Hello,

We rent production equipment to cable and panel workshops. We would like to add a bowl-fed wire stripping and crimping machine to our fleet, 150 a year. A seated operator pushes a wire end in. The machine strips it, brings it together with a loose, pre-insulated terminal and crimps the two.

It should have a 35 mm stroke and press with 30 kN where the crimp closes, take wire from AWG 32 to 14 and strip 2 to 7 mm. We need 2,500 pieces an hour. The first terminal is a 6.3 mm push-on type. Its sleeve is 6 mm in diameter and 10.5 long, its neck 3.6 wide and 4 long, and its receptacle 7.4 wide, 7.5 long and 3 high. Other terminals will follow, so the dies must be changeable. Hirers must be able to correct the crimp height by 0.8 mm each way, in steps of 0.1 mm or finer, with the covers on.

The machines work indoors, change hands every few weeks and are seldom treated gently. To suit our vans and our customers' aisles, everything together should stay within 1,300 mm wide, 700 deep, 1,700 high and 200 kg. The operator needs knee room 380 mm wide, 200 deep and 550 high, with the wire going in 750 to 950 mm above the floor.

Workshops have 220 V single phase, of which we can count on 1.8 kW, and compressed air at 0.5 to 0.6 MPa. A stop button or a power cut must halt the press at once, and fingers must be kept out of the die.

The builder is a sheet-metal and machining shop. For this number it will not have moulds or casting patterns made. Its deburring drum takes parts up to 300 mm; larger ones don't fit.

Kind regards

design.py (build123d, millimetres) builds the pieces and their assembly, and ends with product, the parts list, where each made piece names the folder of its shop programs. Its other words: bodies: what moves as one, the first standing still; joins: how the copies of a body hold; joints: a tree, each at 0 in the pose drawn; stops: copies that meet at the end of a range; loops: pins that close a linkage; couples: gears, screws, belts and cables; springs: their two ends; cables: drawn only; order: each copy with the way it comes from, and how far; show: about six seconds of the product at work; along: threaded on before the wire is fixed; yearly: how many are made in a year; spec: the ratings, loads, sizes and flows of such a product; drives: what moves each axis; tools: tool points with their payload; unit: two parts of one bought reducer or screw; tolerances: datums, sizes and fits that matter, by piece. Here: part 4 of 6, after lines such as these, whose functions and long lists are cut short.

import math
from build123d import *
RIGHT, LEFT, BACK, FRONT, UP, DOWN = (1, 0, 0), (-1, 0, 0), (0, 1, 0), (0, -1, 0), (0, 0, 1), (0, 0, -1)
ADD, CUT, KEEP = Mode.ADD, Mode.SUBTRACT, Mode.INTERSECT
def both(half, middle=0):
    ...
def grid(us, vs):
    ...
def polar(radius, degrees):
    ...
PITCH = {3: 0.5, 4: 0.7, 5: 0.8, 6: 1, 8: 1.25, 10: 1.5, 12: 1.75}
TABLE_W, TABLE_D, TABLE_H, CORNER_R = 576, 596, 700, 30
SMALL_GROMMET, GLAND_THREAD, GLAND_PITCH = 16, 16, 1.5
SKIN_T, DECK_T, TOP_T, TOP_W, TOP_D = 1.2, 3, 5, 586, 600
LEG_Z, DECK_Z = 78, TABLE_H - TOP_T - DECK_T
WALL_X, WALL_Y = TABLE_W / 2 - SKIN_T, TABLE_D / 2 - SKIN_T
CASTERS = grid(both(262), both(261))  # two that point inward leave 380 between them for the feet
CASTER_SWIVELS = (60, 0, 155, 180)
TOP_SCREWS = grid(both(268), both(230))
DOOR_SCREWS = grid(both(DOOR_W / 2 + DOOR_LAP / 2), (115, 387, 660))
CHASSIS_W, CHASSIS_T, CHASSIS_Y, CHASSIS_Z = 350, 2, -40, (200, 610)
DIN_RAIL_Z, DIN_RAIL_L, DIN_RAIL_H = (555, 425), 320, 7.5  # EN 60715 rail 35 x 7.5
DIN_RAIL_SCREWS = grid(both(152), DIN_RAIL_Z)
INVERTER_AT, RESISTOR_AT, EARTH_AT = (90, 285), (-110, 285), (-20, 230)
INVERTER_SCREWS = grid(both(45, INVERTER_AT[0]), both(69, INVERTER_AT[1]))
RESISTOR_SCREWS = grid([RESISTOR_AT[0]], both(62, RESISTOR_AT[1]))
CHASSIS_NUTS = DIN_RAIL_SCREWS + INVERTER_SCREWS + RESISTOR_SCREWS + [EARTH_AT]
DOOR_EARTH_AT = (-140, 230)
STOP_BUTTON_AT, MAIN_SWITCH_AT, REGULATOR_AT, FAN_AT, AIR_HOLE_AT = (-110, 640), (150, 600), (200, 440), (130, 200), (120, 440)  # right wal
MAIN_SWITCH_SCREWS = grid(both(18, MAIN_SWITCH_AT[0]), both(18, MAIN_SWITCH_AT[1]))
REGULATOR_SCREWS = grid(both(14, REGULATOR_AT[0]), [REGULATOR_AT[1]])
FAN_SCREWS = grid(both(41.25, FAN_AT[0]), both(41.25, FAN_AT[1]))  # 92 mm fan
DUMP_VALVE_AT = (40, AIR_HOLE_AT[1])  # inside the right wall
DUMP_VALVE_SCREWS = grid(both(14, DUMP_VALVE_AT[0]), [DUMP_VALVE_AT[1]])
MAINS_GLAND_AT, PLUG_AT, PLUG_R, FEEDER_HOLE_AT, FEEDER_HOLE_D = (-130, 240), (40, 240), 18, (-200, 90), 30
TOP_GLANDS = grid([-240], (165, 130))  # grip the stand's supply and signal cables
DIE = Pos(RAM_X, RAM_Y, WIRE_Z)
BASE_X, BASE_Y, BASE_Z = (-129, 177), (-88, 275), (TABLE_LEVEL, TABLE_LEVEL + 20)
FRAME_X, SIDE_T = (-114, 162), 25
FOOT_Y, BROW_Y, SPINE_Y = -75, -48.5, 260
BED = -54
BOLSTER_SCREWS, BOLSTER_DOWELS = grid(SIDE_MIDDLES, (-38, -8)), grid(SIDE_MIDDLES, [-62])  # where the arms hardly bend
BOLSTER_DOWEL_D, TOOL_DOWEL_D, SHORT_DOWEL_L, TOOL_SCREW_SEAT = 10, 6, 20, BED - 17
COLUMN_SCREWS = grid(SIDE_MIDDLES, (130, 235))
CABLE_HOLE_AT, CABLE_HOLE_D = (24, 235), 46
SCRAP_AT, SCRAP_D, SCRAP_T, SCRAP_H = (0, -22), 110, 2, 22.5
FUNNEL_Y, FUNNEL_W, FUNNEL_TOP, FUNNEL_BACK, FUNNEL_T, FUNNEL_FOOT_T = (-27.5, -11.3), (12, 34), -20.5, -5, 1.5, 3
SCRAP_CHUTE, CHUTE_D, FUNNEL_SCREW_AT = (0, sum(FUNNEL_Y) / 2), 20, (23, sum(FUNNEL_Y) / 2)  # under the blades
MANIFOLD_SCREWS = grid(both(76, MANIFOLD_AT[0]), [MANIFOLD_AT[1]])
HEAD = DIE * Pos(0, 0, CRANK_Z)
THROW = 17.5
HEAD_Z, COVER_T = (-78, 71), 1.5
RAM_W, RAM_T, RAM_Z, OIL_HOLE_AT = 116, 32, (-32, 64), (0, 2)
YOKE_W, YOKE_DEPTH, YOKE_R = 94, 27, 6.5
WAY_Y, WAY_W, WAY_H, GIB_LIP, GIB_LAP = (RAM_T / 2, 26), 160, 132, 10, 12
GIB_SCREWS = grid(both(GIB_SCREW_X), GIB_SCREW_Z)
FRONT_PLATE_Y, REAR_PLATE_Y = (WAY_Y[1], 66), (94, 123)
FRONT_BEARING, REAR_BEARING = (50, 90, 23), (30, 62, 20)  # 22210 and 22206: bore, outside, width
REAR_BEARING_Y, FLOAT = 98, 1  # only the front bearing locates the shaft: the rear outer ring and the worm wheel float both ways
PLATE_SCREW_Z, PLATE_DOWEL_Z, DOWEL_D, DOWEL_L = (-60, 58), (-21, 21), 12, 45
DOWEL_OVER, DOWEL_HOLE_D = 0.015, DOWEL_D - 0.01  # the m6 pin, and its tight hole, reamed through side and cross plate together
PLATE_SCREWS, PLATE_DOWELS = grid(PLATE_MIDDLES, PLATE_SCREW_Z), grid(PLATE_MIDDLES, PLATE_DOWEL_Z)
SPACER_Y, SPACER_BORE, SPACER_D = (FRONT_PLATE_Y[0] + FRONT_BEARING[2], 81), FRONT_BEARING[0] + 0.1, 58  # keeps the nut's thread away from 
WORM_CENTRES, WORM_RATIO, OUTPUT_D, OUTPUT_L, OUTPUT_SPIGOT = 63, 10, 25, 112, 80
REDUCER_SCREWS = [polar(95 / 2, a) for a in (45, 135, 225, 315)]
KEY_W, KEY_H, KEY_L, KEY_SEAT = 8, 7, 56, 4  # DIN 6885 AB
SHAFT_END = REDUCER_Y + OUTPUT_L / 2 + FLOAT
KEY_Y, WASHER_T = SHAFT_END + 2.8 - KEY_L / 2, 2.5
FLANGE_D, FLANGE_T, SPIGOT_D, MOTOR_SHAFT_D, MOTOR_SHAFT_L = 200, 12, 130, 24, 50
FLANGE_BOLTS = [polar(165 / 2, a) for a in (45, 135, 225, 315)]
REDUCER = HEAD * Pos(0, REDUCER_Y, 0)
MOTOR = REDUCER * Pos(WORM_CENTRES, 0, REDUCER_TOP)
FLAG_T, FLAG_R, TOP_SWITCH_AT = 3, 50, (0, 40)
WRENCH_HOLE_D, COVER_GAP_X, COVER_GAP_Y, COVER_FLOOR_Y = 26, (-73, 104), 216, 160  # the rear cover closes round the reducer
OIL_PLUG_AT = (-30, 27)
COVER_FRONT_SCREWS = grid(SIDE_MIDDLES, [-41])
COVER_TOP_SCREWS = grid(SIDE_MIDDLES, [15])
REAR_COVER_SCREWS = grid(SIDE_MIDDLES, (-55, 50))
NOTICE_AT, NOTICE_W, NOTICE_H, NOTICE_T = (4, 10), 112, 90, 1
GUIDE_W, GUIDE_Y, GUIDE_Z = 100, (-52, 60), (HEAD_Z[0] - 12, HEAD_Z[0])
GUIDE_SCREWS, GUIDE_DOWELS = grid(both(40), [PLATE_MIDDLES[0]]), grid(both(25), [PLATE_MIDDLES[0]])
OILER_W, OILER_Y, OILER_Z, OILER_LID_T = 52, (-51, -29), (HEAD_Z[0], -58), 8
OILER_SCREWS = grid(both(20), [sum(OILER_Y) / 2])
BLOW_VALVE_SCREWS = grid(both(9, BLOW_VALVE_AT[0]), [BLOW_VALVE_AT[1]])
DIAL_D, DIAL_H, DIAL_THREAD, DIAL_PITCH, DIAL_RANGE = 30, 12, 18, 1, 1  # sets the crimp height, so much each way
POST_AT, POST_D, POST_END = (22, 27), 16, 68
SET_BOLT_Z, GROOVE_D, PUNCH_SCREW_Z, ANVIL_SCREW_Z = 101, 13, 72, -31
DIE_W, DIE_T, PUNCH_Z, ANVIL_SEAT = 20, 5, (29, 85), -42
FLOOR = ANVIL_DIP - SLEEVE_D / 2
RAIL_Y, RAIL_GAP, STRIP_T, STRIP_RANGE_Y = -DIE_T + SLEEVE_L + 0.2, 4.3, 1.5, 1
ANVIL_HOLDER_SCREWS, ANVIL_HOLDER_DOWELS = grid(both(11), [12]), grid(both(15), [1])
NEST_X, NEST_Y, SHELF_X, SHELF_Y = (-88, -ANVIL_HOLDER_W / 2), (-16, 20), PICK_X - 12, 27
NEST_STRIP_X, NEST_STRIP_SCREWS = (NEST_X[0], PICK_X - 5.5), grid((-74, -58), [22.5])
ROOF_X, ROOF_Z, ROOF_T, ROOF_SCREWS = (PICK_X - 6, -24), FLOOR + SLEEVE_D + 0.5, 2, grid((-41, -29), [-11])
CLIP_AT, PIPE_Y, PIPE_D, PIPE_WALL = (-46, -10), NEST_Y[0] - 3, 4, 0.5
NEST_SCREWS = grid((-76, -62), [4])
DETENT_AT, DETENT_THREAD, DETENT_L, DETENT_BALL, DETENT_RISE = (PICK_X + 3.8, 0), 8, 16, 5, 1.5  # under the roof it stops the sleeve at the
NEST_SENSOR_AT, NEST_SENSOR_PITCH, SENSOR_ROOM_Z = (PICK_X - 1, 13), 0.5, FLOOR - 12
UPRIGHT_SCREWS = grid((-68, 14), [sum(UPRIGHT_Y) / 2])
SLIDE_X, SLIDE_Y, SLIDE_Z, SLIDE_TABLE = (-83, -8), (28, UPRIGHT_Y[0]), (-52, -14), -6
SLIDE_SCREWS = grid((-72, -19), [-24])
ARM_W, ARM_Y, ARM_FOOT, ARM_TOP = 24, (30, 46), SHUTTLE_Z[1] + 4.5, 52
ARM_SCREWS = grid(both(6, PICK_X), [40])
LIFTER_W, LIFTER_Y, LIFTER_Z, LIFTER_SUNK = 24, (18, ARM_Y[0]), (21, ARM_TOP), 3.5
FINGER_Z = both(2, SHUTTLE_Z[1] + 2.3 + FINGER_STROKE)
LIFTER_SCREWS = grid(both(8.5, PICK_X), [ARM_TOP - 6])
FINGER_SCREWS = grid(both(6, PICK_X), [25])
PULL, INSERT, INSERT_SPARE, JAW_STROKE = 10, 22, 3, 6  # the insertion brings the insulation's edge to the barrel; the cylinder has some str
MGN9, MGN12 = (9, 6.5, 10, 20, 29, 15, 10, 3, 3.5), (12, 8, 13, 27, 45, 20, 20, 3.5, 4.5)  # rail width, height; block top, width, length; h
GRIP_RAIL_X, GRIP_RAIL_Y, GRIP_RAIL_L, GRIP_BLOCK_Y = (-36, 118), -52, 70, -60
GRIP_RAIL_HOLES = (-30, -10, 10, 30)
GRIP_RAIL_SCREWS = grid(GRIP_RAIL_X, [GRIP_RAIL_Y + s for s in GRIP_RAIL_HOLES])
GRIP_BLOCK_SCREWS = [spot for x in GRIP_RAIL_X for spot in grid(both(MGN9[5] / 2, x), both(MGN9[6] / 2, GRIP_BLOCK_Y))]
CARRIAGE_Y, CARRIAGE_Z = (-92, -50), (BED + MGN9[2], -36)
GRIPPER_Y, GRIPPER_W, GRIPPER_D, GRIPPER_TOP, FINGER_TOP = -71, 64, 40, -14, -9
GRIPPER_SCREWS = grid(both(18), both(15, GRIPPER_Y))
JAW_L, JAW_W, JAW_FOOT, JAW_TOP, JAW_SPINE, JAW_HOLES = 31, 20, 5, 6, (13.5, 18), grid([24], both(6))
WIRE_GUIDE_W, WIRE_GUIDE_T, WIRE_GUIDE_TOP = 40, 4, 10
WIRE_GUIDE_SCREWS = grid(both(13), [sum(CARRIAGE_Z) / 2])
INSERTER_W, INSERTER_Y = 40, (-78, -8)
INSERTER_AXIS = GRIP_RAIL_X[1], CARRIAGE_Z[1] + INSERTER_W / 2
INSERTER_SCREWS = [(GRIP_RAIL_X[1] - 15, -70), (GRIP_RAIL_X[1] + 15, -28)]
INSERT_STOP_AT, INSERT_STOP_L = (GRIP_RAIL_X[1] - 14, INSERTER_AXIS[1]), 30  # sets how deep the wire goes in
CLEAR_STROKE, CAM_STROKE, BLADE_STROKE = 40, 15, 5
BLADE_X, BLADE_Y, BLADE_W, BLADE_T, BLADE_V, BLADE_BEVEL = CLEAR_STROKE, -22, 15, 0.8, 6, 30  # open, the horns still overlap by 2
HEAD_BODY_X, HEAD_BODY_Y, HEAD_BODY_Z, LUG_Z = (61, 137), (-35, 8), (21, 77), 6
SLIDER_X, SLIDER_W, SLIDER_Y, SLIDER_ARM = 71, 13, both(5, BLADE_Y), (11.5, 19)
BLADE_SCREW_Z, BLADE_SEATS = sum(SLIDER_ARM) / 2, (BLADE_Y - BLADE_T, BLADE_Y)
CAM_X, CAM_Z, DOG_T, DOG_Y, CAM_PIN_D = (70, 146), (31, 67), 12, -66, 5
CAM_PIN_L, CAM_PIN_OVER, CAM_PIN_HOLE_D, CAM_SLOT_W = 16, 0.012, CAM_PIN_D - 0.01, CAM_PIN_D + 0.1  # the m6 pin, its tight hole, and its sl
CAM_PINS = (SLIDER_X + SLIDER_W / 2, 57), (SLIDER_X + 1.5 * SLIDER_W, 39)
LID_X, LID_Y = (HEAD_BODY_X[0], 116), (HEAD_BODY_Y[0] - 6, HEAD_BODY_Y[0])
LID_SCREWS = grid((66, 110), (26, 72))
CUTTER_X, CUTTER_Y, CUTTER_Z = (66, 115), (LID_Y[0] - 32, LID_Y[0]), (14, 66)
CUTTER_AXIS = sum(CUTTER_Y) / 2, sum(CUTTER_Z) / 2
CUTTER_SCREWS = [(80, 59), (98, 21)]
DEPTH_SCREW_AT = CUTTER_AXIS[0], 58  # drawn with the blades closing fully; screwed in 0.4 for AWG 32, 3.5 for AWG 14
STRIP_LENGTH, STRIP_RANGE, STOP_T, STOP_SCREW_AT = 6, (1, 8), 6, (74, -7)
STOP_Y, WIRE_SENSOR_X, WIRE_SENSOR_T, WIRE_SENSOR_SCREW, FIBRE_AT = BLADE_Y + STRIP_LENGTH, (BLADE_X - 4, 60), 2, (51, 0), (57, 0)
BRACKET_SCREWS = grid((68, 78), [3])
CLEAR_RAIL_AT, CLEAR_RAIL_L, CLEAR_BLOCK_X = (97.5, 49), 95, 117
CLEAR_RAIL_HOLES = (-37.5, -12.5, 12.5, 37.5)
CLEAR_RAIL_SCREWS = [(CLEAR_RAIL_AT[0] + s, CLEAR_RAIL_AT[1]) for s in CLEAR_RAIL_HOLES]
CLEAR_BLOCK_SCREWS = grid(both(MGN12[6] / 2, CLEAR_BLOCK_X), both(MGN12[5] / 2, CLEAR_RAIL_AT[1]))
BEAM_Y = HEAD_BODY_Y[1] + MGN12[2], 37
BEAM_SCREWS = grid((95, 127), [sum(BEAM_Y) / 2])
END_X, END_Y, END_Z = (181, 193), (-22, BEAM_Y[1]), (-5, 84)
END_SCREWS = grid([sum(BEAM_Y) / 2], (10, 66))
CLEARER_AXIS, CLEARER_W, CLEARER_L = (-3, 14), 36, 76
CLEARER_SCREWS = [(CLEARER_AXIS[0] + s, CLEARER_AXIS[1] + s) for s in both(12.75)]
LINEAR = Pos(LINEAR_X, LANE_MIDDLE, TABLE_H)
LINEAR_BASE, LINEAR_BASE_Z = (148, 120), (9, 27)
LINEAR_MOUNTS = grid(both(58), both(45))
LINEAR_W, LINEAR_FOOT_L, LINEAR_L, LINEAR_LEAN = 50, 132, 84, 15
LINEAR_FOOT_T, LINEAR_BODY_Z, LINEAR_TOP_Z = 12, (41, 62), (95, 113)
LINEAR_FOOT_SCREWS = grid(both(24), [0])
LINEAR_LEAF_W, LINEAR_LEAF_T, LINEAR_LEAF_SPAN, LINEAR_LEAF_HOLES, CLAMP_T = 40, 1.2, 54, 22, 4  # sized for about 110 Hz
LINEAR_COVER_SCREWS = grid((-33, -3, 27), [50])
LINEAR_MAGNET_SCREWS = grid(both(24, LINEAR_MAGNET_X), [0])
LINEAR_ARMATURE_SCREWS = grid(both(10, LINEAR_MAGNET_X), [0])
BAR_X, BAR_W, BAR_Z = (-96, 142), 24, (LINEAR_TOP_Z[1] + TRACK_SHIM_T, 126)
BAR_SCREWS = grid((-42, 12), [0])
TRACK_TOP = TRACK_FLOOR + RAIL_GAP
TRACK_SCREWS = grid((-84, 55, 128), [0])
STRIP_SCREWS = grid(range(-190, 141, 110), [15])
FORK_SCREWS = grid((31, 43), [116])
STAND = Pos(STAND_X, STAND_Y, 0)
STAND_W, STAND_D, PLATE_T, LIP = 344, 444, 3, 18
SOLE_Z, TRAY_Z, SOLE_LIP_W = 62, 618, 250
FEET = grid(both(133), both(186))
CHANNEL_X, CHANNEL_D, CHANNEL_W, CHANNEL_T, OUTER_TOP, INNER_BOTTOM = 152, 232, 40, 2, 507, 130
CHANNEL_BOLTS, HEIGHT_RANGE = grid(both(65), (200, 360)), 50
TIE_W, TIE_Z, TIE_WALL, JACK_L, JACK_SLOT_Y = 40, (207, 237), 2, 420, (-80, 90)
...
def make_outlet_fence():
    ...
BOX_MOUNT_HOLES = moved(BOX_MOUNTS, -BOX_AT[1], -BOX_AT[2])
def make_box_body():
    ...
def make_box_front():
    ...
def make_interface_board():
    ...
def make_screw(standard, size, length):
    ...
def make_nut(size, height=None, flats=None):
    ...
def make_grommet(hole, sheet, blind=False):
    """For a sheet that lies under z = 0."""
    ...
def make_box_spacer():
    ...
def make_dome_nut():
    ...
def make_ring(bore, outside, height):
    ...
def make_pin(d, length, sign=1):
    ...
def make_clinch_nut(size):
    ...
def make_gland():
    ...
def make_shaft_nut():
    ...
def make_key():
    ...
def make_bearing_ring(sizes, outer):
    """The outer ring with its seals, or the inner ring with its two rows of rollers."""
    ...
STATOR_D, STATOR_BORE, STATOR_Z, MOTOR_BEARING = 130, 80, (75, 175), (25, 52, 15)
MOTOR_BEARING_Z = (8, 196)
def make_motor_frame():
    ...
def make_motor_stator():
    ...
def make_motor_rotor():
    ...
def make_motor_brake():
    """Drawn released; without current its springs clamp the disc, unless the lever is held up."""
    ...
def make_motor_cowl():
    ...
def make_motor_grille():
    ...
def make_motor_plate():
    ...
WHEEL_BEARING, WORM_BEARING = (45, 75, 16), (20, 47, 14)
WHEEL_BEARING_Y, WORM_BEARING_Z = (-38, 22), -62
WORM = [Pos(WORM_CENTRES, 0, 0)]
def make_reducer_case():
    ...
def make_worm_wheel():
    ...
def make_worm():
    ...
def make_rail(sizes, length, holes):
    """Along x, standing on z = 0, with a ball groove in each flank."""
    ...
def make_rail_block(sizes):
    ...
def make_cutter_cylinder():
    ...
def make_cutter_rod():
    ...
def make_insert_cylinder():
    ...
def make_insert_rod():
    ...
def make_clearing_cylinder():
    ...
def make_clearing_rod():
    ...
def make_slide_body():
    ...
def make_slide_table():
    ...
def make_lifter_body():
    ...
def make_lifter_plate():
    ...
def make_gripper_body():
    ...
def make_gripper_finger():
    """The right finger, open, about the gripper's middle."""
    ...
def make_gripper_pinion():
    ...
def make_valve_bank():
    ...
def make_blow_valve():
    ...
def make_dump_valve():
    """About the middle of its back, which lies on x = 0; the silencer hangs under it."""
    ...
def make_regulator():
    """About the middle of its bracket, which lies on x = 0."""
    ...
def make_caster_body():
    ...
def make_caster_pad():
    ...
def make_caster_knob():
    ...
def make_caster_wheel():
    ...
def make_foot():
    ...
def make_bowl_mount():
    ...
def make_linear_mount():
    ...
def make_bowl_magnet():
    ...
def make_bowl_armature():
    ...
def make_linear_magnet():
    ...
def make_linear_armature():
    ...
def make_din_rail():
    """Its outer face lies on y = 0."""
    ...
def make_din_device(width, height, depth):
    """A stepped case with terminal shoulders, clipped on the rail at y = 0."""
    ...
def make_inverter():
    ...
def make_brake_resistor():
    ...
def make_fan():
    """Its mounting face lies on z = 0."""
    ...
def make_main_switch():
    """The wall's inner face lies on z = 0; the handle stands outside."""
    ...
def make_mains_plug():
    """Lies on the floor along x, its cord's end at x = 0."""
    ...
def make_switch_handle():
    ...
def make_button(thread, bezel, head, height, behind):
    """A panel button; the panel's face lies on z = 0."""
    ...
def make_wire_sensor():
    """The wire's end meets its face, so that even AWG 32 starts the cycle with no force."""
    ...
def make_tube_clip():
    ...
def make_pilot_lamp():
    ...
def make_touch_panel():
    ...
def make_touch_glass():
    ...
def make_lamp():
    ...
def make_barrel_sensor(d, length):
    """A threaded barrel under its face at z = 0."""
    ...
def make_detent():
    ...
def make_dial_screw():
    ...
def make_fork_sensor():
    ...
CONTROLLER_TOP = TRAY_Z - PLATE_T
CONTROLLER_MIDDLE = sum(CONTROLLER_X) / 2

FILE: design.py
def make_controller():
    with BuildPart() as case:
        prism("y", CONTROLLER_Y, rectangle(CONTROLLER_X, (CONTROLLER_TOP - CONTROLLER_H, CONTROLLER_TOP), 4))
        drilled(at(UP, CONTROLLER_TOP, CONTROLLER_SCREWS), 5, 10)
        rounds(at(FRONT, CONTROLLER_Y[0], grid(both(28, CONTROLLER_MIDDLE), (458, 556))), 6, 2)
        rounds(at(FRONT, CONTROLLER_Y[0], grid(both(13.5, CONTROLLER_MIDDLE) + (CONTROLLER_MIDDLE,), [439])), 5, 1.5)
        for a in range(30, 151, 20):  # the knob's scale
            prism("y", (CONTROLLER_Y[0], CONTROLLER_Y[0] + 0.4), slot(*moved([polar(20, a), polar(25, a)], CONTROLLER_MIDDLE, 546), 1.5), CUT)
        ring(26, 34, (0, 4), at(FRONT, CONTROLLER_Y[0], [(CONTROLLER_MIDDLE, 464)]))
    return case.part


def make_controller_knob():
    with BuildPart() as knob:
        turned([(0, 0), (17, 0), (17, 3), (13, 4), (12, 18), (0, 18)], at(FRONT, CONTROLLER_Y[0], [(CONTROLLER_MIDDLE, 546)]))
        prism("y", (CONTROLLER_Y[0] - 4, CONTROLLER_Y[0]), [(CONTROLLER_MIDDLE + u, v) for u, v in symmetric([(13, 498), (13, 515), (6, 522), (6, 535)])])
    return knob.part


def make_controller_socket():
    with BuildPart() as socket:
        rounds(at(FRONT, CONTROLLER_Y[0], [(CONTROLLER_MIDDLE, 464)]), 26, 6)
    return socket.part


# ------------------------------------------------------------------ where the small parts go
def on(unit, way, level, spots):
    return [unit * place for place in at(way, level, spots)]


def within(unit, places):
    return [unit * place for place in places]


CAP, BUTTON, SUNK, HEX = "ISO4762", "ISO7380", "ISO10642", "ISO4017"
ALL_SEATS = within(BOWL, SEATS + UPPER_SEATS)
CASTER_PLACES = [Pos(spot) * Rot(0, 0, turn) for spot, turn in zip(CASTERS, CASTER_SWIVELS)]
GRIP_RAILS = [DIE * Pos(x, GRIP_RAIL_Y, BED) * Rot(0, 0, 90) for x in GRIP_RAIL_X]
GRIP_BLOCKS = [DIE * Pos(x, GRIP_BLOCK_Y, BED) * Rot(0, 0, 90) for x in GRIP_RAIL_X]
JAWS = [DIE * Pos(0, GRIPPER_Y, 0) * Rot(0, 0, turn) for turn in (0, 180)]
BLADES = [DIE * Pos(BLADE_X, BLADE_Y, up * BLADE_STROKE) * Rot(up * 90, 0, 0) for up in (1, -1)]
INSERT_STOP_Y = INSERTER_Y[1] + INSERT + INSERT_STOP_L
BEAM_FACE = DIE * Pos(0, BEAM_Y[0], CLEAR_RAIL_AT[1]) * Rot(90, 0, 0)
HALVES = [STAND, STAND * Rot(0, 0, 180)]
BOARD = BOX * Pos(0, BOX_D - STANDOFF_L, BOARD_Z) * Rot(90, 0, 0)
DIN_FACE = CHASSIS_Y + DIN_RAIL_H
MOUNTS_ON_TRAY = on(BOWL, UP, 0, MOUNTS)

EARTH_POINTS = at(BACK, CHASSIS_Y, [EARTH_AT]) + at(FRONT, TABLE_D / 2, [DOOR_EARTH_AT]) + on(STAND, DOWN, TRAY_Z - PLATE_T, [TRAY_EARTH_AT])  # masked from the paint

# The screws and nuts of shaft, ram, tools and both feeders go in with medium thread locker, which is not listed as a join
SCREWS = {  # standard, thread, length, places
    "Top screw": (SUNK, 5, 12, at(UP, TABLE_H, TOP_SCREWS)),
    "Door screw": (BUTTON, 4, 6, at(BACK, TABLE_D / 2 + SKIN_T, DOOR_SCREWS)),
    "DIN rail screw": (BUTTON, 4, 6, at(BACK, CHASSIS_Y + 1, DIN_RAIL_SCREWS)),
    "Chassis screw": (CAP, 4, 10, at(BACK, CHASSIS_Y + 4, INVERTER_SCREWS + RESISTOR_SCREWS)),
    "Earth screw": (BUTTON, 4, 8, at(BACK, CHASSIS_Y + 1.5, [EARTH_AT])),
    "Bond screw": (BUTTON, 4, 10, at(BACK, TABLE_D / 2 + SKIN_T, [DOOR_EARTH_AT]) + on(STAND, UP, TRAY_Z, [TRAY_EARTH_AT])),
    "Wall screw": (BUTTON, 4, 10, at(RIGHT, TABLE_W / 2, FAN_SCREWS + MAIN_SWITCH_SCREWS + DUMP_VALVE_SCREWS) + at(LEFT, WALL_X, REGULATOR_SCREWS)),
    "Press bolt": (CAP, 10, 25, at(DOWN, DECK_Z, PRESS_ON_TABLE)),
    "Sensor post screw": (CAP, 6, 20, at(DOWN, DECK_Z, POST_ON_TABLE)),
    "Bolster screw": (CAP, 10, 70, on(DIE, DOWN, BASE_Z[0] + 11, BOLSTER_SCREWS)),
    "Column screw": (CAP, 10, 30, on(DIE, DOWN, BASE_Z[0] + 11, COLUMN_SCREWS)),
    "Plate screw": (CAP, 10, 35, on(HEAD, LEFT, FRAME_X[0] + 11, PLATE_SCREWS) + on(HEAD, RIGHT, FRAME_X[1] - 11, PLATE_SCREWS)),
    "Gib screw": (CAP, 8, 60, on(HEAD, FRONT, 9 - RAM_T / 2 - GIB_LIP, GIB_SCREWS)),
    "Reducer screw": (HEX, 8, 40, on(HEAD, FRONT, REAR_PLATE_Y[0], REDUCER_SCREWS)),
    "Flange bolt": (HEX, 10, 25, on(MOTOR, UP, FLANGE_T, FLANGE_BOLTS)),
    "Shaft bolt": (HEX, 10, 25, on(HEAD, BACK, SHAFT_END + FLAG_T + WASHER_T, [(0, 0)])),
    "Guide screw": (CAP, 6, 16, on(HEAD, DOWN, GUIDE_Z[0] + 6, GUIDE_SCREWS)),
    "Oil box screw": (CAP, 4, 35, on(HEAD, UP, OILER_Z[1] + OILER_LID_T - 4.5, OILER_SCREWS)),
    "Cover screw": (BUTTON, 5, 10, on(HEAD, FRONT, BROW_Y - COVER_T, COVER_FRONT_SCREWS) + on(HEAD, UP, HEAD_Z[1] + COVER_T, COVER_TOP_SCREWS) + on(HEAD, BACK, SPINE_Y + COVER_T, REAR_COVER_SCREWS)),
    "Oil plug": (BUTTON, 5, 10, on(HEAD, LEFT, FRAME_X[0], [OIL_PLUG_AT])),
    "Blow valve screw": (CAP, 3, 25, on(HEAD, LEFT, FRAME_X[0] - 20, BLOW_VALVE_SCREWS)),
    "Valve bank screw": (CAP, 5, 30, on(DIE, UP, BASE_Z[1] + 18, MANIFOLD_SCREWS)),
    "Tool screw": (CAP, 6, 30, on(DIE, DOWN, TOOL_SCREW_SEAT, ANVIL_HOLDER_SCREWS + NEST_SCREWS + UPRIGHT_SCREWS + BEAM_SCREWS)),
    "Punch screw": (CAP, 6, 20, on(DIE, FRONT, -DIE_T, [(0, PUNCH_SCREW_Z)])),
    "Anvil screw": (CAP, 6, 20, on(DIE, FRONT, -DIE_T, [(0, ANVIL_SCREW_Z)])),
    "Set bolt": (HEX, 8, 10, on(DIE, FRONT, -GROOVE_D / 2 - 10, [(0, SET_BOLT_Z)])),
    "Nest screw": (BUTTON, 3, 8, on(DIE, UP, FLOOR + RAIL_GAP + STRIP_T, NEST_STRIP_SCREWS) + on(DIE, UP, ROOF_Z + ROOF_T, ROOF_SCREWS)),
    "Funnel screw": (BUTTON, 4, 10, on(DIE, UP, BED + FUNNEL_FOOT_T, [FUNNEL_SCREW_AT])),
    "Slide screw": (CAP, 4, 25, on(DIE, FRONT, SLIDE_Y[0] + 5, SLIDE_SCREWS)),
    "Arm screw": (CAP, 3, 16, on(DIE, UP, ARM_FOOT, ARM_SCREWS)),
    "Lifter screw": (CAP, 3, 16, on(DIE, FRONT, LIFTER_Y[0] + LIFTER_SUNK, LIFTER_SCREWS)),
    "Finger screw": (SUNK, 3, 8, on(DIE, DOWN, FINGER_Z[0], FINGER_SCREWS)),
    "Grip rail screw": (CAP, 3, 8, on(DIE, UP, BED + MGN9[1] - MGN9[8], GRIP_RAIL_SCREWS)),
    "Carriage screw": (CAP, 3, 6, on(DIE, UP, CARRIAGE_Z[1] - 4.5, GRIP_BLOCK_SCREWS)),
    "Gripper screw": (CAP, 3, 20, on(DIE, UP, GRIPPER_TOP - 8, GRIPPER_SCREWS)),
    "Jaw screw": (CAP, 3, 10, [place for side in JAWS for place in on(side, UP, FINGER_TOP + JAW_FOOT, JAW_HOLES)]),
    "Wire guide screw": (BUTTON, 3, 10, on(DIE, FRONT, CARRIAGE_Y[0] - WIRE_GUIDE_T, WIRE_GUIDE_SCREWS)),
    "Insert cylinder screw": (CAP, 4, 40, on(DIE, UP, CARRIAGE_Z[1] + INSERTER_W - 6, INSERTER_SCREWS)),
    "Insert rod screw": (CAP, 5, 25, on(DIE, BACK, BEAM_Y[1], [INSERTER_AXIS])),
    "Insert stop screw": (CAP, 6, INSERT_STOP_L, on(DIE, BACK, INSERT_STOP_Y, [INSERT_STOP_AT])),
    "Clearing rail screw": (CAP, 3, 8, on(DIE, FRONT, BEAM_Y[0] - MGN12[1] + MGN12[8], CLEAR_RAIL_SCREWS)),
    "Stripper screw": (CAP, 3, 25, on(DIE, FRONT, SLIDER_Y[0] + 13, CLEAR_BLOCK_SCREWS)),
    "Lid screw": (SUNK, 4, 12, on(DIE, FRONT, LID_Y[0], LID_SCREWS)),
    "Cutter screw": (CAP, 4, 30, on(DIE, FRONT, CUTTER_Y[0] + 7, CUTTER_SCREWS)),
    "Cam screw": (CAP, 5, 20, on(DIE, RIGHT, CAM_X[1], [CUTTER_AXIS])),
    "Depth screw": (CAP, 5, 25, on(DIE, RIGHT, CUTTER_X[1] + CAM_STROKE + 25, [DEPTH_SCREW_AT])),
    "Blade screw": (BUTTON, 3, 5, [place for up, seat in zip((1, -1), BLADE_SEATS) for place in on(DIE, BACK, seat + BLADE_T, [(BLADE_X, up * BLADE_SCREW_Z)])]),
    "Bracket screw": (CAP, 3, 16, on(DIE, DOWN, STOP_T / 2 + 7, BRACKET_SCREWS)),
    "Wire sensor screw": (BUTTON, 3, 8, on(DIE, FRONT, STOP_Y, [WIRE_SENSOR_SCREW])),
    "Clip screw": (BUTTON, 3, 6, on(DIE, FRONT, NEST_Y[0] - 1, [CLIP_AT])),
    "Stop screw": (CAP, 4, 16, on(DIE, DOWN, -STOP_T / 2, [STOP_SCREW_AT])),
    "End plate screw": (CAP, 6, 25, on(DIE, RIGHT, END_X[1], END_SCREWS)),
    "Clearing cylinder screw": (CAP, 5, 16, on(DIE, LEFT, END_X[0] + 5, CLEARER_SCREWS)),
    "Linear mount screw": (CAP, 5, 16, on(LINEAR, UP, LINEAR_BASE_Z[1] - 7, LINEAR_MOUNTS)),
    "Linear foot screw": (CAP, 6, 30, on(LINEAR, DOWN, LINEAR_BASE_Z[0] + 8, LINEAR_FOOT_SCREWS)),
    "Linear leaf screw": (CAP, 5, 12, within(LINEAR, linear_leaf_holes(LINEAR_LEAF_T + CLAMP_T, -1) + linear_leaf_holes(LINEAR_LEAF_T + CLAMP_T, 1))),
    "Linear magnet screw": (CAP, 4, 10, on(LINEAR, UP, LINEAR_BODY_Z[1] + 4, LINEAR_MAGNET_SCREWS)),
    "Linear armature screw": (CAP, 4, 16, on(LINEAR, UP, LINEAR_TOP_Z[1] - 8, LINEAR_ARMATURE_SCREWS)),
    "Linear cover screw": (BUTTON, 4, 6, [place for way in (FRONT, BACK) for place in on(LINEAR, way, way[1] * (LINEAR_W / 2 + COVER_T), LINEAR_COVER_SCREWS)]),
    "Bar screw": (CAP, 5, 16, on(LINEAR, UP, BAR_Z[1] - 6, BAR_SCREWS)),
    "Track screw": (CAP, 4, 12, on(LINEAR, DOWN, BAR_Z[0] + 5, TRACK_SCREWS)),
    "Strip screw": (CAP, 3, 8, on(LINEAR, UP, TRACK_TOP + STRIP_T, STRIP_SCREWS)),
    "Fork screw": (CAP, 4, 25, on(LINEAR, LEFT, FORK_X[0], FORK_SCREWS)),
    "Post bolt": (HEX, 8, 12, [place for half in HALVES for place in on(half, RIGHT, CHANNEL_X, CHANNEL_BOLTS)]),
    "Controller screw": (CAP, 5, 10, on(STAND, UP, TRAY_Z, CONTROLLER_SCREWS)),
    "Base seat screw": (SUNK, 5, 50, on(BOWL, DOWN, DRIVE_Z[0], seat_spots(SEATS))),
    "Crown seat screw": (SUNK, 5, 20, on(BOWL, UP, CROWN_Z[1], seat_spots(UPPER_SEATS))),
    "Leaf screw": (CAP, 6, 20, leaf_holes(ALL_SEATS, PACK_T / 2 + CLAMP_T)),
    "Shroud screw": (BUTTON, 4, 8, within(BOWL, shroud_holes(STEP_D / 2 + SHROUD_T))),
    "Magnet screw": (CAP, 6, 16, on(BOWL, UP, WELL_Z + MAGNET_SHIM_T + 6, MAGNET_SCREWS)),
    "Armature screw": (CAP, 6, 16, on(BOWL, DOWN, CROWN_Z[0] - ARMATURE_T + 7, ARMATURE_SCREWS)),
    "Pan screw": (BUTTON, 6, 12, on(BOWL, UP, PAN_FLOOR, PAN_SCREWS)),
    "Box mount screw": (CAP, 6, 10, on(BOX, RIGHT, BOX_T - BOX_W / 2, BOX_MOUNT_HOLES)),
    "Box screw": (BUTTON, 3, 6, [place for way in (UP, DOWN) for place in on(BOX, way, way[2] * (BOX_H / 2 + BOX_T + LID_PLAY[1]), BOX_SCREWS)]),
    "Panel screw": (BUTTON, 3, 6, on(BOX, BACK, BOX_T, SCREEN_SCREWS)),
    "Board screw": (BUTTON, 3, 6, on(BOARD, UP, BOARD_T, BOARD_HOLES)),
}

NUTS = {  # standard, thread, height, across flats, places
    "Caster nut": ("ISO4032 M12", 12, None, None, at(UP, LEG_Z + DECK_T, CASTERS)),
    "Foot nut": ("ISO4032 M12", 12, None, None, on(STAND, DOWN, SOLE_Z - PLATE_T, FEET) + on(STAND, UP, SOLE_Z, FEET)),
    "Jack nut": ("ISO4032 M12", 12, None, None, [STAND * at(way, level, [(0, 0)])[0] for way, level in ((DOWN, SOLE_Z - PLATE_T), (UP, SOLE_Z + 10), (DOWN, TIE_Z[0]), (UP, TIE_Z[1]))]),
    "Post nut": ("ISO4032 M8", 8, None, None, [place for half in HALVES for place in on(half, LEFT, CHANNEL_X - 2 * CHANNEL_T, CHANNEL_BOLTS)]),
    "Mount nut": ("ISO4032 M8", 8, None, None, on(BOWL, DOWN, -PLATE_T, MOUNTS)),
    "Depth nut": ("ISO4032 M5", 5, None, None, on(DIE, RIGHT, CAM_X[1], [DEPTH_SCREW_AT])),
    "Bond nut": ("ISO4032 M4", 4, None, None, [place * Pos(0, 0, 1.5) for place in EARTH_POINTS[1:]]),
    "Rod nut": ("ISO4032 M6", 6, None, None, on(DIE, RIGHT, HEAD_BODY_X[1], [CLEARER_AXIS])),
    "Insert stop nut": ("ISO4032 M6", 6, None, None, on(DIE, BACK, BEAM_Y[1], [INSERT_STOP_AT])),
    "Sensor nut": ("ISO4035 M5x0.5", 5, 2.5, None, on(DIE, DOWN, SENSOR_ROOM_Z, [NEST_SENSOR_AT])),
    "Stem nut": ("ISO4035 M16x1.5", 16, 8, None, on(HEAD, DOWN, RAM_Z[0], [(0, 0)])),
    "Gland nut": ("ISO4035 M16x1.5", 16, 8, None, at(UP, LEG_Z + DECK_T, [MAINS_GLAND_AT]) + on(BOX, UP, BOX_T - BOX_H / 2, [BOX_GLAND_AT]) + on(STAND, DOWN, TRAY_Z - PLATE_T, TRAY_GLANDS)),
    "Button nut": ("ISO4035 M16x1", 16, 8, None, on(BOX, BACK, BOX_T, BUTTONS)),
    "Switch nut": ("ISO4035 M12x1", 12, 6, None, on(HEAD, FRONT, SPINE_Y, [TOP_SWITCH_AT]) + on(HEAD, BACK, SPINE_Y + COVER_T, [TOP_SWITCH_AT])),
    "Lamp nut": ("ISO4035 M10x1", 10, 5, None, on(BOX, UP, BOX_T - BOX_H / 2, [LAMP_AT])),
}

DIN_DEVICES = {  # rail, x, width, height, depth, grams, finish
    "PLC": (0, -75, 130, 90, 75, 450, "#d8d4c8 plastic", "PLC 24 V, 24 inputs, 20 PNP transistor outputs in groups of four, for DIN rail"),
    "Safety relay": (0, 5, 22, 100, 110, 190, "#e8c020 plastic", "two-channel safety relay 24 V with reset, four safety contacts and a signal contact, for DIN rail"),
    "Power supply": (0, 45, 40, 90, 100, 520, "#c8ccd0 plastic", "power supply 230 V to 24 V 5 A, for DIN rail"),
    "Terminal strip": (0, 108, 66, 60, 45, 180, "grey plastic", "terminal blocks 24 x 2.5 mm2, for DIN rail"),
    "Breaker": (1, -120, 36, 82, 70, 220, "white plastic", "two-pole circuit breaker C16, for DIN rail"),
    "Mains filter": (1, -65, 45, 90, 70, 300, "#b0b4b8 plastic", "mains filter 250 V 16 A, for DIN rail"),
    "Contactor": (1, -5, 45, 78, 85, 340, "dark grey plastic", "contactor 18 A, coil 24 V, for DIN rail"),
    "Track driver": (1, 60, 45, 90, 100, 250, "#3a6ea5 plastic", "vibratory feeder driver 230 V 1 A, 50 to 140 Hz, for DIN rail"),
    "Fibre amplifier": (1, 110, 10, 72, 34, 25, "black plastic", "fibre-optic amplifier 24 V PNP, for DIN rail"),
}


def screws(name):
    standard, size, length, places = SCREWS[name]
    screw = make_screw(standard, size, length)
    return [place * screw for place in places]


def nuts(name):
    _, size, height, flats, places = NUTS[name]
    nut = make_nut(size, height, flats)
    return [place * nut for place in places]


def din_device(name):
    rail, x, *sizes = DIN_DEVICES[name][:5]
    return Pos(x, DIN_FACE, DIN_RAIL_Z[rail]) * make_din_device(*sizes)


def copies(places, piece):
    return [place * piece for place in places]


def leaf_stack(seats, level, along):
    return [seat * LEAN * Pos(0, level, along) for seat in seats]


BOWL_LEAVES = leaf_stack(ALL_SEATS[:3], -PACK_T / 2, 0) + leaf_stack(ALL_SEATS[:3], SHIM_T / 2, 0)

if __name__ == "__main__":
    front_bearing, rear_bearing = (on(HEAD, BACK, y, [(0, 0)])[0] for y in (FRONT_PLATE_Y[0], REAR_BEARING_Y))
    grip_rail, grip_block = make_rail(MGN9, GRIP_RAIL_L, GRIP_RAIL_HOLES), make_rail_block(MGN9)
    assembly = Compound(children=[
        make_table_shell(),  # Table shell-1
        make_knee_panel(),  # Knee panel-1
        make_table_floor(),  # Table floor-1
        make_table_deck(),  # Table deck-1
        make_chassis(),  # Chassis-1
        make_table_top(),  # Table top-1
        make_rear_door(),  # Rear door-1
        *copies(at(FRONT, WALL_Y, DOOR_SCREWS) + at(FRONT, CHASSIS_Y - CHASSIS_T, CHASSIS_NUTS), make_clinch_nut(4)),  # Clinch nut
        *copies(at(DOWN, DECK_Z, TOP_SCREWS), make_clinch_nut(5)),  # Deck nut
        Pos(*CABLE_WAY[0], TABLE_H) * make_grommet(CABLE_HOLE_D, TOP_T + DECK_T),  # Press grommet-1
        Pos(*FEEDER_HOLE_AT, TABLE_H) * make_grommet(FEEDER_HOLE_D, TOP_T),  # Feeder grommet-1
        *copies(CASTER_PLACES, make_caster_body()),  # Caster
        *copies(CASTER_PLACES, make_caster_pad()),  # Caster pad
        *copies(CASTER_PLACES, make_caster_knob()),  # Caster knob
        *copies(CASTER_PLACES, make_caster_wheel()),  # Caster wheel
        *copies([Pos(0, DIN_FACE, z) for z in DIN_RAIL_Z], make_din_rail()),  # DIN rail
        din_device("PLC"),  # PLC-1
        din_device("Safety relay"),  # Safety relay-1
        din_device("Power supply"),  # Power supply-1
        din_device("Terminal strip"),  # Terminal strip-1
        din_device("Breaker"),  # Breaker-1
        din_device("Mains filter"),  # Mains filter-1
        din_device("Contactor"),  # Contactor-1
        din_device("Track driver"),  # Track driver-1
        din_device("Fibre amplifier"),  # Fibre amplifier-1
        make_inverter(),  # Inverter-1
        *copies(EARTH_POINTS, make_ring(4.3, 12, 1)),  # Earth lug
        *copies([place * Pos(0, 0, 1) for place in EARTH_POINTS], make_ring(4.3, 8, 0.5)),  # Toothed washer
        at(RIGHT, TABLE_W / 2, [AIR_HOLE_AT])[0] * make_grommet(SMALL_GROMMET, SKIN_T),  # Air grommet-1
        Pos(PLUG_AT) * make_mains_plug(),  # Mains plug-1
        make_brake_resistor(),  # Brake resistor-1
        at(RIGHT, WALL_X, [FAN_AT])[0] * make_fan(),  # Fan-1
        at(RIGHT, WALL_X, [MAIN_SWITCH_AT])[0] * make_main_switch(),  # Main switch-1
        at(RIGHT, WALL_X, [MAIN_SWITCH_AT])[0] * make_switch_handle(),  # Main switch handle-1
        at(RIGHT, TABLE_W / 2, [STOP_BUTTON_AT])[0] * make_button(22, 30, 40, 30, 45),  # Stop button-1
        at(LEFT, WALL_X, [STOP_BUTTON_AT])[0] * make_ring(22, 30, 8),  # Stop button ring-1
        Pos(TABLE_W / 2, *REGULATOR_AT) * make_regulator(),  # Filter regulator-1
        Pos(WALL_X, *DUMP_VALVE_AT) * make_dump_valve(),  # Dump valve-1
        *copies(at(DOWN, LEG_Z, [MAINS_GLAND_AT]) + on(BOX, DOWN, -BOX_H / 2, [BOX_GLAND_AT]) + on(STAND, UP, TRAY_Z, TRAY_GLANDS) + at(UP, TABLE_H, TOP_GLANDS), make_gland()),  # Cable gland
        DIE * make_base_plate(),  # Base plate-1
        DIE * make_left_side_plate(),  # Left side plate-1
        DIE * make_right_side_plate(),  # Right side plate-1
        DIE * make_bolster(),  # Bolster-1
        *copies(on(DIE, DOWN, BED, BOLSTER_DOWELS), make_pin(BOLSTER_DOWEL_D, SHORT_DOWEL_L)),  # Bolster dowel
        *copies(on(DIE, UP, BED - SHORT_DOWEL_L / 2, ANVIL_HOLDER_DOWELS) + on(HEAD, UP, HEAD_Z[0] - SHORT_DOWEL_L / 2, GUIDE_DOWELS), make_pin(TOOL_DOWEL_D, SHORT_DOWEL_L)),  # Tool dowel
        DIE * Pos(*SCRAP_AT, BASE_Z[0]) * make_scrap_cup(),  # Scrap cup-1
        DIE * Pos(*SCRAP_AT, BASE_Z[0]) * make_cup_tab(),  # Cup tab-1
        DIE * make_scrap_funnel(),  # Scrap funnel-1
        DIE * make_valve_bank(),  # Valve bank-1
        HEAD * make_blow_valve(),  # Blow valve-1
        HEAD * make_front_plate(),  # Front plate-1
        HEAD * make_rear_plate(),  # Rear plate-1
        *copies(on(HEAD, RIGHT, FRAME_X[0], PLATE_DOWELS) + on(HEAD, LEFT, FRAME_X[1], PLATE_DOWELS), make_pin(DOWEL_D + DOWEL_OVER, DOWEL_L)),  # Dowel
        HEAD * make_way_plate(),  # Way plate-1
        *copies([HEAD, HEAD * Rot(0, 180, 0)], make_gib()),  # Gib
        HEAD * make_ram(),  # Ram-1
        HEAD * Pos(0, (RAM_T - YOKE_DEPTH) / 2, THROW) * make_slide_block(),  # Slide block-1
        HEAD * make_eccentric_shaft(),  # Eccentric shaft-1
        front_bearing * make_bearing_ring(FRONT_BEARING, True),  # Front bearing outer ring-1
        front_bearing * make_bearing_ring(FRONT_BEARING, False),  # Front bearing inner ring-1
        rear_bearing * make_bearing_ring(REAR_BEARING, True),  # Rear bearing outer ring-1
        rear_bearing * make_bearing_ring(REAR_BEARING, False),  # Rear bearing inner ring-1
        front_bearing * Pos(0, 0, FRONT_BEARING[2]) * make_bearing_spacer(),  # Bearing spacer-1

        on(HEAD, BACK, SPACER_Y[1], [(0, 0)])[0] * make_shaft_nut(),  # Shaft nut-1
        HEAD * Pos(0, KEY_Y, OUTPUT_D / 2 - KEY_SEAT) * make_key(),  # Key-1
        HEAD * Pos(0, SHAFT_END, 0) * make_flag(),  # Flag-1
        on(HEAD, BACK, SHAFT_END + FLAG_T, [(0, 0)])[0] * make_ring(10.5, 30, WASHER_T),  # Shaft washer-1
        on(HEAD, FRONT, SHAFT_END + FLAG_T + 2, [TOP_SWITCH_AT])[0] * make_barrel_sensor(12, 45),  # Top centre switch-1
        REDUCER * make_reducer_case(),  # Reducer case-1
        REDUCER * make_worm_wheel(),  # Worm wheel-1
        REDUCER * WORM[0] * make_worm(),  # Worm-1
        *copies([on(REDUCER, BACK, y, [(0, 0)])[0] for y in WHEEL_BEARING_Y], make_ring(*WHEEL_BEARING)),  # Wheel bearing
        REDUCER * WORM[0] * Pos(0, 0, WORM_BEARING_Z) * make_ring(*WORM_BEARING),  # Worm bearing-1
        MOTOR * make_motor_frame(),  # Motor frame-1
        MOTOR * make_motor_stator(),  # Motor stator-1
        MOTOR * make_motor_rotor(),  # Motor rotor-1
        MOTOR * make_motor_brake(),  # Motor brake-1
        *copies([MOTOR * Pos(0, 0, z) for z in MOTOR_BEARING_Z], make_ring(*MOTOR_BEARING)),  # Motor bearing
        MOTOR * make_motor_cowl(),  # Motor cowl-1
        MOTOR * make_motor_grille(),  # Motor grille-1
        MOTOR * make_motor_plate(),  # Motor rating plate-1
        HEAD * make_guide_plate(),  # Guide plate-1
        HEAD * make_oil_box(),  # Oil box-1
        HEAD * make_oil_box_lid(),  # Oil box lid-1
        HEAD * make_head_cover(),  # Head cover-1
        HEAD * Pos(NOTICE_AT[0], BROW_Y - COVER_T, NOTICE_AT[1]) * make_notice_plate(),  # Notice plate-1
        HEAD * make_rear_cover(),  # Rear cover-1
        on(HEAD, BACK, SPINE_Y + COVER_T, [(0, 0)])[0] * make_grommet(WRENCH_HOLE_D, COVER_T, True),  # Blanking plug-1
        DIE * make_stem(),  # Stem-1
        DIE * make_height_dial(),  # Height dial-1
        on(DIE, FRONT, -DIAL_D / 2, [(0, DIAL_SCREW_Z)])[0] * make_dial_screw(),  # Dial screw-1
        DIE * Pos(POST_AT) * make_guide_post(),  # Guide post-1
        DIE * make_punch_holder(),  # Punch holder-1
        DIE * make_barrel_punch(),  # Barrel punch-1
        DIE * Pos(0, -DIE_T, 0) * make_sleeve_punch(),  # Sleeve punch-1
        DIE * make_barrel_anvil(),  # Barrel anvil-1
        DIE * Pos(0, -DIE_T, 0) * make_sleeve_anvil(),  # Sleeve anvil-1
        DIE * make_anvil_holder(),  # Anvil holder-1
        DIE * make_nest(),  # Nest-1
        DIE * make_nest_strip(),  # Nest strip-1
        DIE * make_nest_roof(),  # Nest roof-1
        DIE * Pos(*DETENT_AT, FLOOR) * make_detent(),  # Detent-1
        DIE * Pos(*NEST_SENSOR_AT, FLOOR - 0.2) * make_barrel_sensor(5, 25),  # Nest sensor-1
        DIE * make_tube_clip(),  # Tube clip-1
        DIE * Pos(0, PIPE_Y, 0) * make_blow_pipe(),  # Blow pipe-1
        DIE * make_upright(),  # Upright-1
        DIE * make_slide_body(),  # Transfer slide-1
        DIE * make_slide_table(),  # Transfer table-1
        DIE * make_shuttle(),  # Shuttle-1
        DIE * make_transfer_arm(),  # Transfer arm-1
        DIE * make_lifter_body(),  # Finger cylinder-1
        DIE * make_lifter_plate(),  # Finger cylinder plate-1
        DIE * make_transfer_finger(),  # Transfer finger-1
        *copies(GRIP_RAILS, grip_rail),  # Grip rail
        *copies(GRIP_BLOCKS, grip_block),  # Grip rail block
        DIE * make_carriage(),  # Carriage-1
        DIE * make_gripper_body(),  # Gripper-1
        *copies(JAWS, make_gripper_finger()),  # Gripper finger
        DIE * make_gripper_pinion(),  # Gripper pinion-1
        JAWS[0] * make_right_jaw(),  # Right jaw-1
        JAWS[0] * make_left_jaw(),  # Left jaw-1
        DIE * make_wire_guide(),  # Wire guide-1
        DIE * make_insert_cylinder(),  # Insert cylinder-1
        DIE * make_insert_rod(),  # Insert rod-1
        DIE * make_stripper_beam(),  # Stripper beam-1
        DIE * make_end_plate(),  # End plate-1
        DIE * make_clearing_cylinder(),  # Clearing cylinder-1
        DIE * make_clearing_rod(),  # Clearing rod-1
        BEAM_FACE * Pos(CLEAR_RAIL_AT[0], 0, 0) * make_rail(MGN12, CLEAR_RAIL_L, CLEAR_RAIL_HOLES),  # Clearing rail-1
        BEAM_FACE * Pos(CLEAR_BLOCK_X, 0, 0) * make_rail_block(MGN12),  # Clearing rail block-1
        DIE * make_stripper_body(),  # Stripper body-1
        DIE * make_stripper_lid(),  # Stripper lid-1
        DIE * make_cutter_cylinder(),  # Blade cylinder-1
        DIE * make_cutter_rod(),  # Blade rod-1
        DIE * make_blade_cam(),  # Blade cam-1
        DIE * make_upper_slide(),  # Upper slide-1
        DIE * make_lower_slide(),  # Lower slide-1
        *copies(on(DIE, FRONT, SLIDER_Y[1] - 1, CAM_PINS), make_pin(CAM_PIN_D + CAM_PIN_OVER, CAM_PIN_L)),  # Cam pin
        *copies(BLADES, make_blade()),  # Blade
        DIE * make_stop_bracket(),  # Stop bracket-1
        DIE * make_wire_stop(),  # Wire stop-1
        DIE * make_wire_sensor(),  # Wire sensor-1
        *copies(on(LINEAR, UP, 0, LINEAR_MOUNTS), make_linear_mount()),  # Linear mount
        LINEAR * make_linear_base(),  # Linear base-1
        LINEAR * make_linear_weight(),  # Linear weight-1
        LINEAR * make_linear_body(),  # Linear body-1
        LINEAR * make_linear_top(),  # Linear top-1
        LINEAR * make_linear_magnet(),  # Linear magnet-1
        LINEAR * make_linear_armature(),  # Linear armature-1
        *copies(within(LINEAR, LINEAR_LEAVES), make_linear_leaf()),  # Linear leaf spring
        *copies([LINEAR * leaf * Pos(LINEAR_LEAF_T, 0, z) for z in both(LINEAR_LEAF_SPAN / 2) for leaf in LINEAR_LEAVES], make_linear_clamp()),  # Linear clamp
        *copies([LINEAR * Pos(0, y, 0) for y in (-LINEAR_W / 2 - COVER_T, LINEAR_W / 2)], make_linear_cover()),  # Linear cover
        LINEAR * make_track_shim(),  # Track shim-1
        LINEAR * make_track_bar(),  # Track bar-1
        LINEAR * make_track(),  # Track-1
        LINEAR * make_track_strip(),  # Track strip-1
        LINEAR * make_sensor_post(),  # Sensor post-1
        LINEAR * make_fork_sensor(),  # Infrared fork-1
        STAND * make_stand_sole(),  # Stand sole-1
        STAND * make_stand_tray(),  # Stand tray-1
        BOWL * Pos(*COIL_HOLE_AT, 0) * make_grommet(SMALL_GROMMET, PLATE_T),  # Coil grommet-1
        *copies(HALVES, make_outer_post()),  # Outer post
        *copies(HALVES, make_inner_post()),  # Inner post
        STAND * make_stand_tie(),  # Stand tie-1
        *copies(on(STAND, UP, 0, FEET), make_foot()),  # Foot
        STAND * Pos(0, 0, SOLE_Z - 17 + JACK_L) * make_pin(12, JACK_L, -1),  # Jack rod-1
        STAND * Pos(0, 0, SOLE_Z) * make_ring(13, 32, 10),  # Jack collar-1
        STAND * make_controller(),  # Feeder controller-1
        STAND * make_controller_knob(),  # Controller knob-1
        STAND * make_controller_socket(),  # Controller socket-1
        *copies(MOUNTS_ON_TRAY, make_mount_cup()),  # Mount cup
        *copies(MOUNTS_ON_TRAY, make_bowl_mount()),  # Bowl mount
        BOWL * make_drive_base(),  # Drive base-1
        BOWL * make_drive_crown(),  # Drive crown-1
        BOWL * make_magnet_shim(),  # Magnet shim-1
        BOWL * make_bowl_magnet(),  # Bowl magnet-1
        BOWL * make_bowl_armature(),  # Bowl armature-1
        *copies(ALL_SEATS, make_spring_seat()),  # Spring seat
        *copies(BOWL_LEAVES, make_bowl_leaf()),  # Bowl leaf spring
        *copies(leaf_stack(ALL_SEATS, -SHIM_T / 2, -LEAF_SPAN / 2), make_leaf_shim()),  # Leaf shim
        *copies(leaf_stack(ALL_SEATS, PACK_T / 2, -LEAF_SPAN / 2), make_leaf_clamp()),  # Leaf clamp
        *copies([BOWL * Rot(0, 0, bank) for bank in BANKS], make_shroud()),  # Shroud
        BOWL * make_return_pan(),  # Return pan-1
        BOWL * make_pan_guard(),  # Pan guard-1
        BOWL * make_bowl_wall(),  # Bowl wall-1
        BOWL * make_rim_plate(),  # Rim plate-1
        BOWL * Pos(0, 0, PAN_FLOOR + SPIRAL_T / 2) * Rot(0, 0, SPIRAL_START) * make_spiral(),  # Spiral-1
        BOWL * RAMP * make_ramp(),  # Ramp-1
        BOWL * Pos(0, 0, PAN_FLOOR) * make_bowl_hub(),  # Bowl hub-1
        BOWL * make_bowl_floor(),  # Bowl floor-1
        OUTLET * make_outlet_floor(),  # Outlet floor-1
        BOWL * make_outlet_brace(),  # Outlet brace-1
        OUTLET * make_selector(),  # Selector-1
        OUTLET * make_outlet_fence(),  # Outlet fence-1
        BOWL * Pos(0, 0, CROWN_Z[1] + 29) * make_pin(10, 45, -1),  # Bowl stud-1
        BOWL * Pos(0, 0, PAN_FLOOR + CONE_H) * make_ring(10.5, 20, 2),  # Bowl washer-1
        BOWL * Pos(0, 0, PAN_FLOOR + CONE_H + 2) * make_dome_nut(),  # Bowl nut-1
        BOX * make_box_body(),  # Control box-1
        *copies([place for way in (UP, DOWN) for place in on(BOX, way, way[2] * (BOX_T - BOX_H / 2), BOX_SCREWS)], make_clinch_nut(3)),  # Box nut
        BOX * make_box_front(),  # Control box front-1
        *copies(on(HEAD, RIGHT, FRAME_X[1], BOX_MOUNTS), make_box_spacer()),  # Box spacer
        *copies(on(BOX, FRONT, BOX_D, BOARD_SCREWS), make_ring(3, 4.2, STANDOFF_L)),  # Standoff
        BOARD * make_interface_board(),  # Interface board-1
        BOX * make_touch_panel(),  # Touch panel-1
        BOX * make_touch_glass(),  # Touch glass-1
        *copies(on(BOX, FRONT, 0, BUTTONS), make_button(16, 22, 15, 6, 32)),  # Push button
        *copies(on(BOX, FRONT, 0, PILOTS), make_pilot_lamp()),  # Pilot lamp
        BOX * make_lamp(),  # Gooseneck lamp-1
        *screws("Top screw"),  # Top screw
        *screws("Door screw"),  # Door screw
        *screws("DIN rail screw"),  # DIN rail screw
        *screws("Chassis screw"),  # Chassis screw
        *screws("Earth screw"),  # Earth screw
        *screws("Bond screw"),  # Bond screw
        *screws("Wall screw"),  # Wall screw
        *screws("Press bolt"),  # Press bolt
        *screws("Sensor post screw"),  # Sensor post screw
        *screws("Bolster screw"),  # Bolster screw
        *screws("Column screw"),  # Column screw
        *screws("Plate screw"),  # Plate screw
        *screws("Gib screw"),  # Gib screw
        *screws("Reducer screw"),  # Reducer screw
        *screws("Flange bolt"),  # Flange bolt
        *screws("Shaft bolt"),  # Shaft bolt
        *screws("Guide screw"),  # Guide screw
        *screws("Oil box screw"),  # Oil box screw
        *screws("Cover screw"),  # Cover screw
        *screws("Oil plug"),  # Oil plug
        *screws("Blow valve screw"),  # Blow valve screw
        *screws("Valve bank screw"),  # Valve bank screw
        *screws("Tool screw"),  # Tool screw
        *screws("Punch screw"),  # Punch screw
        *screws("Anvil screw"),  # Anvil screw
        *screws("Set bolt"),  # Set bolt
        *screws("Nest screw"),  # Nest screw
        *screws("Funnel screw"),  # Funnel screw
        *screws("Slide screw"),  # Slide screw
        *screws("Arm screw"),  # Arm screw
        *screws("Lifter screw"),  # Lifter screw
        *screws("Finger screw"),  # Finger screw
        *screws("Grip rail screw"),  # Grip rail screw
        *screws("Carriage screw"),  # Carriage screw
        *screws("Gripper screw"),  # Gripper screw
        *screws("Jaw screw"),  # Jaw screw
        *screws("Wire guide screw"),  # Wire guide screw
        *screws("Insert cylinder screw"),  # Insert cylinder screw
        *screws("Insert rod screw"),  # Insert rod screw
        *screws("Insert stop screw"),  # Insert stop screw
        *screws("Clearing rail screw"),  # Clearing rail screw
        *screws("Stripper screw"),  # Stripper screw
        *screws("Lid screw"),  # Lid screw
        *screws("Cutter screw"),  # Cutter screw
        *screws("Cam screw"),  # Cam screw
        *screws("Depth screw"),  # Depth screw
        *screws("Blade screw"),  # Blade screw
        *screws("Bracket screw"),  # Bracket screw
        *screws("Wire sensor screw"),  # Wire sensor screw
        *screws("Clip screw"),  # Clip screw
        *screws("Stop screw"),  # Stop screw
        *screws("End plate screw"),  # End plate screw
        *screws("Clearing cylinder screw"),  # Clearing cylinder screw
        *screws("Linear mount screw"),  # Linear mount screw
        *screws("Linear foot screw"),  # Linear foot screw
        *screws("Linear leaf screw"),  # Linear leaf screw
        *screws("Linear magnet screw"),  # Linear magnet screw
        *screws("Linear armature screw"),  # Linear armature screw
        *screws("Linear cover screw"),  # Linear cover screw
        *screws("Bar screw"),  # Bar screw
        *screws("Track screw"),  # Track screw
        *screws("Strip screw"),  # Strip screw
        *screws("Fork screw"),  # Fork screw
        *screws("Post bolt"),  # Post bolt
        *screws("Controller screw"),  # Controller screw
        *screws("Base seat screw"),  # Base seat screw
        *screws("Crown seat screw"),  # Crown seat screw
        *screws("Leaf screw"),  # Leaf screw
        *screws("Shroud screw"),  # Shroud screw
        *screws("Magnet screw"),  # Magnet screw
        *screws("Armature screw"),  # Armature screw
        *screws("Pan screw"),  # Pan screw
        *screws("Box mount screw"),  # Box mount screw
        *screws("Box screw"),  # Box screw
        *screws("Panel screw"),  # Panel screw
        *screws("Board screw"),  # Board screw
        *nuts("Caster nut"),  # Caster nut
        *nuts("Foot nut"),  # Foot nut
        *nuts("Jack nut"),  # Jack nut
        *nuts("Post nut"),  # Post nut
        *nuts("Mount nut"),  # Mount nut
        *nuts("Depth nut"),  # Depth nut
        *nuts("Bond nut"),  # Bond nut
        *nuts("Rod nut"),  # Rod nut
        *nuts("Insert stop nut"),  # Insert stop nut
        *nuts("Sensor nut"),  # Sensor nut
        *nuts("Stem nut"),  # Stem nut
        *nuts("Gland nut"),  # Gland nut
        *nuts("Button nut"),  # Button nut
        *nuts("Switch nut"),  # Switch nut
        *nuts("Lamp nut"),  # Lamp nut
    ])


# ------------------------------------------------------------------ product
def each(name, *numbers):
    """Copies of a piece: the first so many, or those from one number to another."""
    first, last = numbers if len(numbers) == 2 else (1, numbers[0] if numbers else len({**SCREWS, **NUTS}[name][-1]))
    return [f"{name}-{k}" for k in range(first, last + 1)]


def one(*names):
    return [name if name[-1].isdigit() or name[0] == "@" else f"{name}-1" for name in names]


def point(place, *spot):
    return [round(v, 3) for v in (place * Pos(*spot)).position] if spot else [round(v, 3) for v in place.position]


def aim(place, way=UP):
    return [round(v, 5) for v in (place * Pos(way)).position - place.position]


def threads(places, d, depth, pitch=None, male=False):
    return [{"male": male, "d": d, "pitch": pitch or PITCH[d], "from": point(place), "to": point(place, 0, 0, -depth)} for place in places]


def made(material, finish, *names, **more):
    return {name: {"folder": name.lower().replace(" ", "_"), "material": material, "finish": finish, **more} for name in names}


def bought(what, *parts):
    """The parts of one bought unit: name, finish, grams, and its threads if it has any."""
    return {name: {"bought": what, "finish": finish, "grams": grams, **({"threads": sum(listed, [])} if listed else {})} for name, finish, grams, *listed in parts}


def put(names, way=UP, travel=60):
    return {"put": one(names) if isinstance(names, str) else names, "from": list(way), "travel": travel}


def fit(name, first=1, last=None, travel=None):
    """Steps that drive screws or nuts home along their axes, those of one direction together."""
    sizes, steps = {**SCREWS, **NUTS}[name], {}
    for k, place in list(enumerate(sizes[-1], 1))[first - 1 : last]:
        steps.setdefault(tuple(aim(place)), []).append(f"{name}-{k}")
    return [put(names, way, travel or (sizes[2] + 2 if name in SCREWS else 14)) for way, names in steps.items()]


def thread_in(name, *moves):
    """A step with several straight moves, from the copy's place outward."""
    return {"put": one(name), "path": [[round(v, 2) for v in move] for move in moves]}


def reach_in(name, numbers, *moves):
    """Steps that bring screws or nuts in one by one: the moves follow the one along their axis."""
    sizes = {**SCREWS, **NUTS}[name]
    return [thread_in(f"{name}-{k}", Vector(aim(sizes[-1][k - 1])) * (sizes[2] + 2 if name in SCREWS else 14), *moves) for k in numbers]


def beside(steps, name, shift):
    """The steps, with a rail's block run aside."""
    return [{**step, "aside": {name: list(shift)}} for step in steps]


def group(name, *steps):
    return {"group": name, "steps": [step for entry in steps for step in (entry if isinstance(entry, list) else [entry])]}


def cable(d, finish, corners, body="frame", carried=1):
    """A lead along straight runs with round corners; its first points move with body."""
    corners = [Vector(corner) for corner in corners]
    ways = [(b - a).normalized() for a, b in zip(corners, corners[1:])]
    room = [(b - a).length for a, b in zip(corners, corners[1:])]
    room = [length if k in (0, len(room) - 1) else length / 2 for k, length in enumerate(room)]
    through = [(corners[0], ways[0])]
    for k, corner in enumerate(corners[1:-1]):
        reach = min(max(4 * d, 20), room[k] - 0.5, room[k + 1] - 0.5)
        through += [(corner - ways[k] * reach, ways[k]), (corner + ways[k + 1] * reach, ways[k + 1])]
    through.append((corners[-1], ways[-1]))
    return {"d": d, "finish": finish, "through": [[body if k < carried else "frame", [round(v, 2) for v in spot], [round(v, 3) for v in way]] for k, (spot, way) in enumerate(through)]}


WHITE, CREAM, BLACK, DARK, GREEN, TEAL = "#d9dcdd paint", "#d3cfbe paint", "blackened steel", "#33363a paint", "#14664e paint", "#2f5a6b paint"
SHEET, MILD, ALLOY, TOOL, C45, STAINLESS, LIGHT = "steel DC01", "mild steel S235", "alloy steel 42CrMo4", "tool steel O1", "steel C45", "stainless steel 304", "aluminium 6061-T6"
MOTOR_GREY, RUBBER, ANODISED, BLACK_ANODISED = "#8d8e8c paint", "black rubber", "aluminium", "#1f2023 anodised"

PIECES = {
    **made(SHEET, WHITE, "Table shell", "Knee panel", "Chassis", "Rear door", "Outer post", "Inner post"),
    **made(MILD, WHITE, "Table floor", "Table deck", "Stand sole", "Stand tray", "Stand tie"),
    **made(MILD, "#4b4843 paint", "Table top"),
    **made(LIGHT, ANODISED, "Base plate", "Left side plate", "Right side plate", "Front plate", "Rear plate", "Bowl hub", "Stop bracket"),
    **made(C45, BLACK, "Bolster", "Stripper lid", "Transfer finger", "Shuttle", "Spring seat", "Bearing spacer"),
    **made(C45, BLACK, "Nest", threads=threads(at(UP, FLOOR, [NEST_SENSOR_AT]), 5, FLOOR - SENSOR_ROOM_Z, NEST_SENSOR_PITCH)),
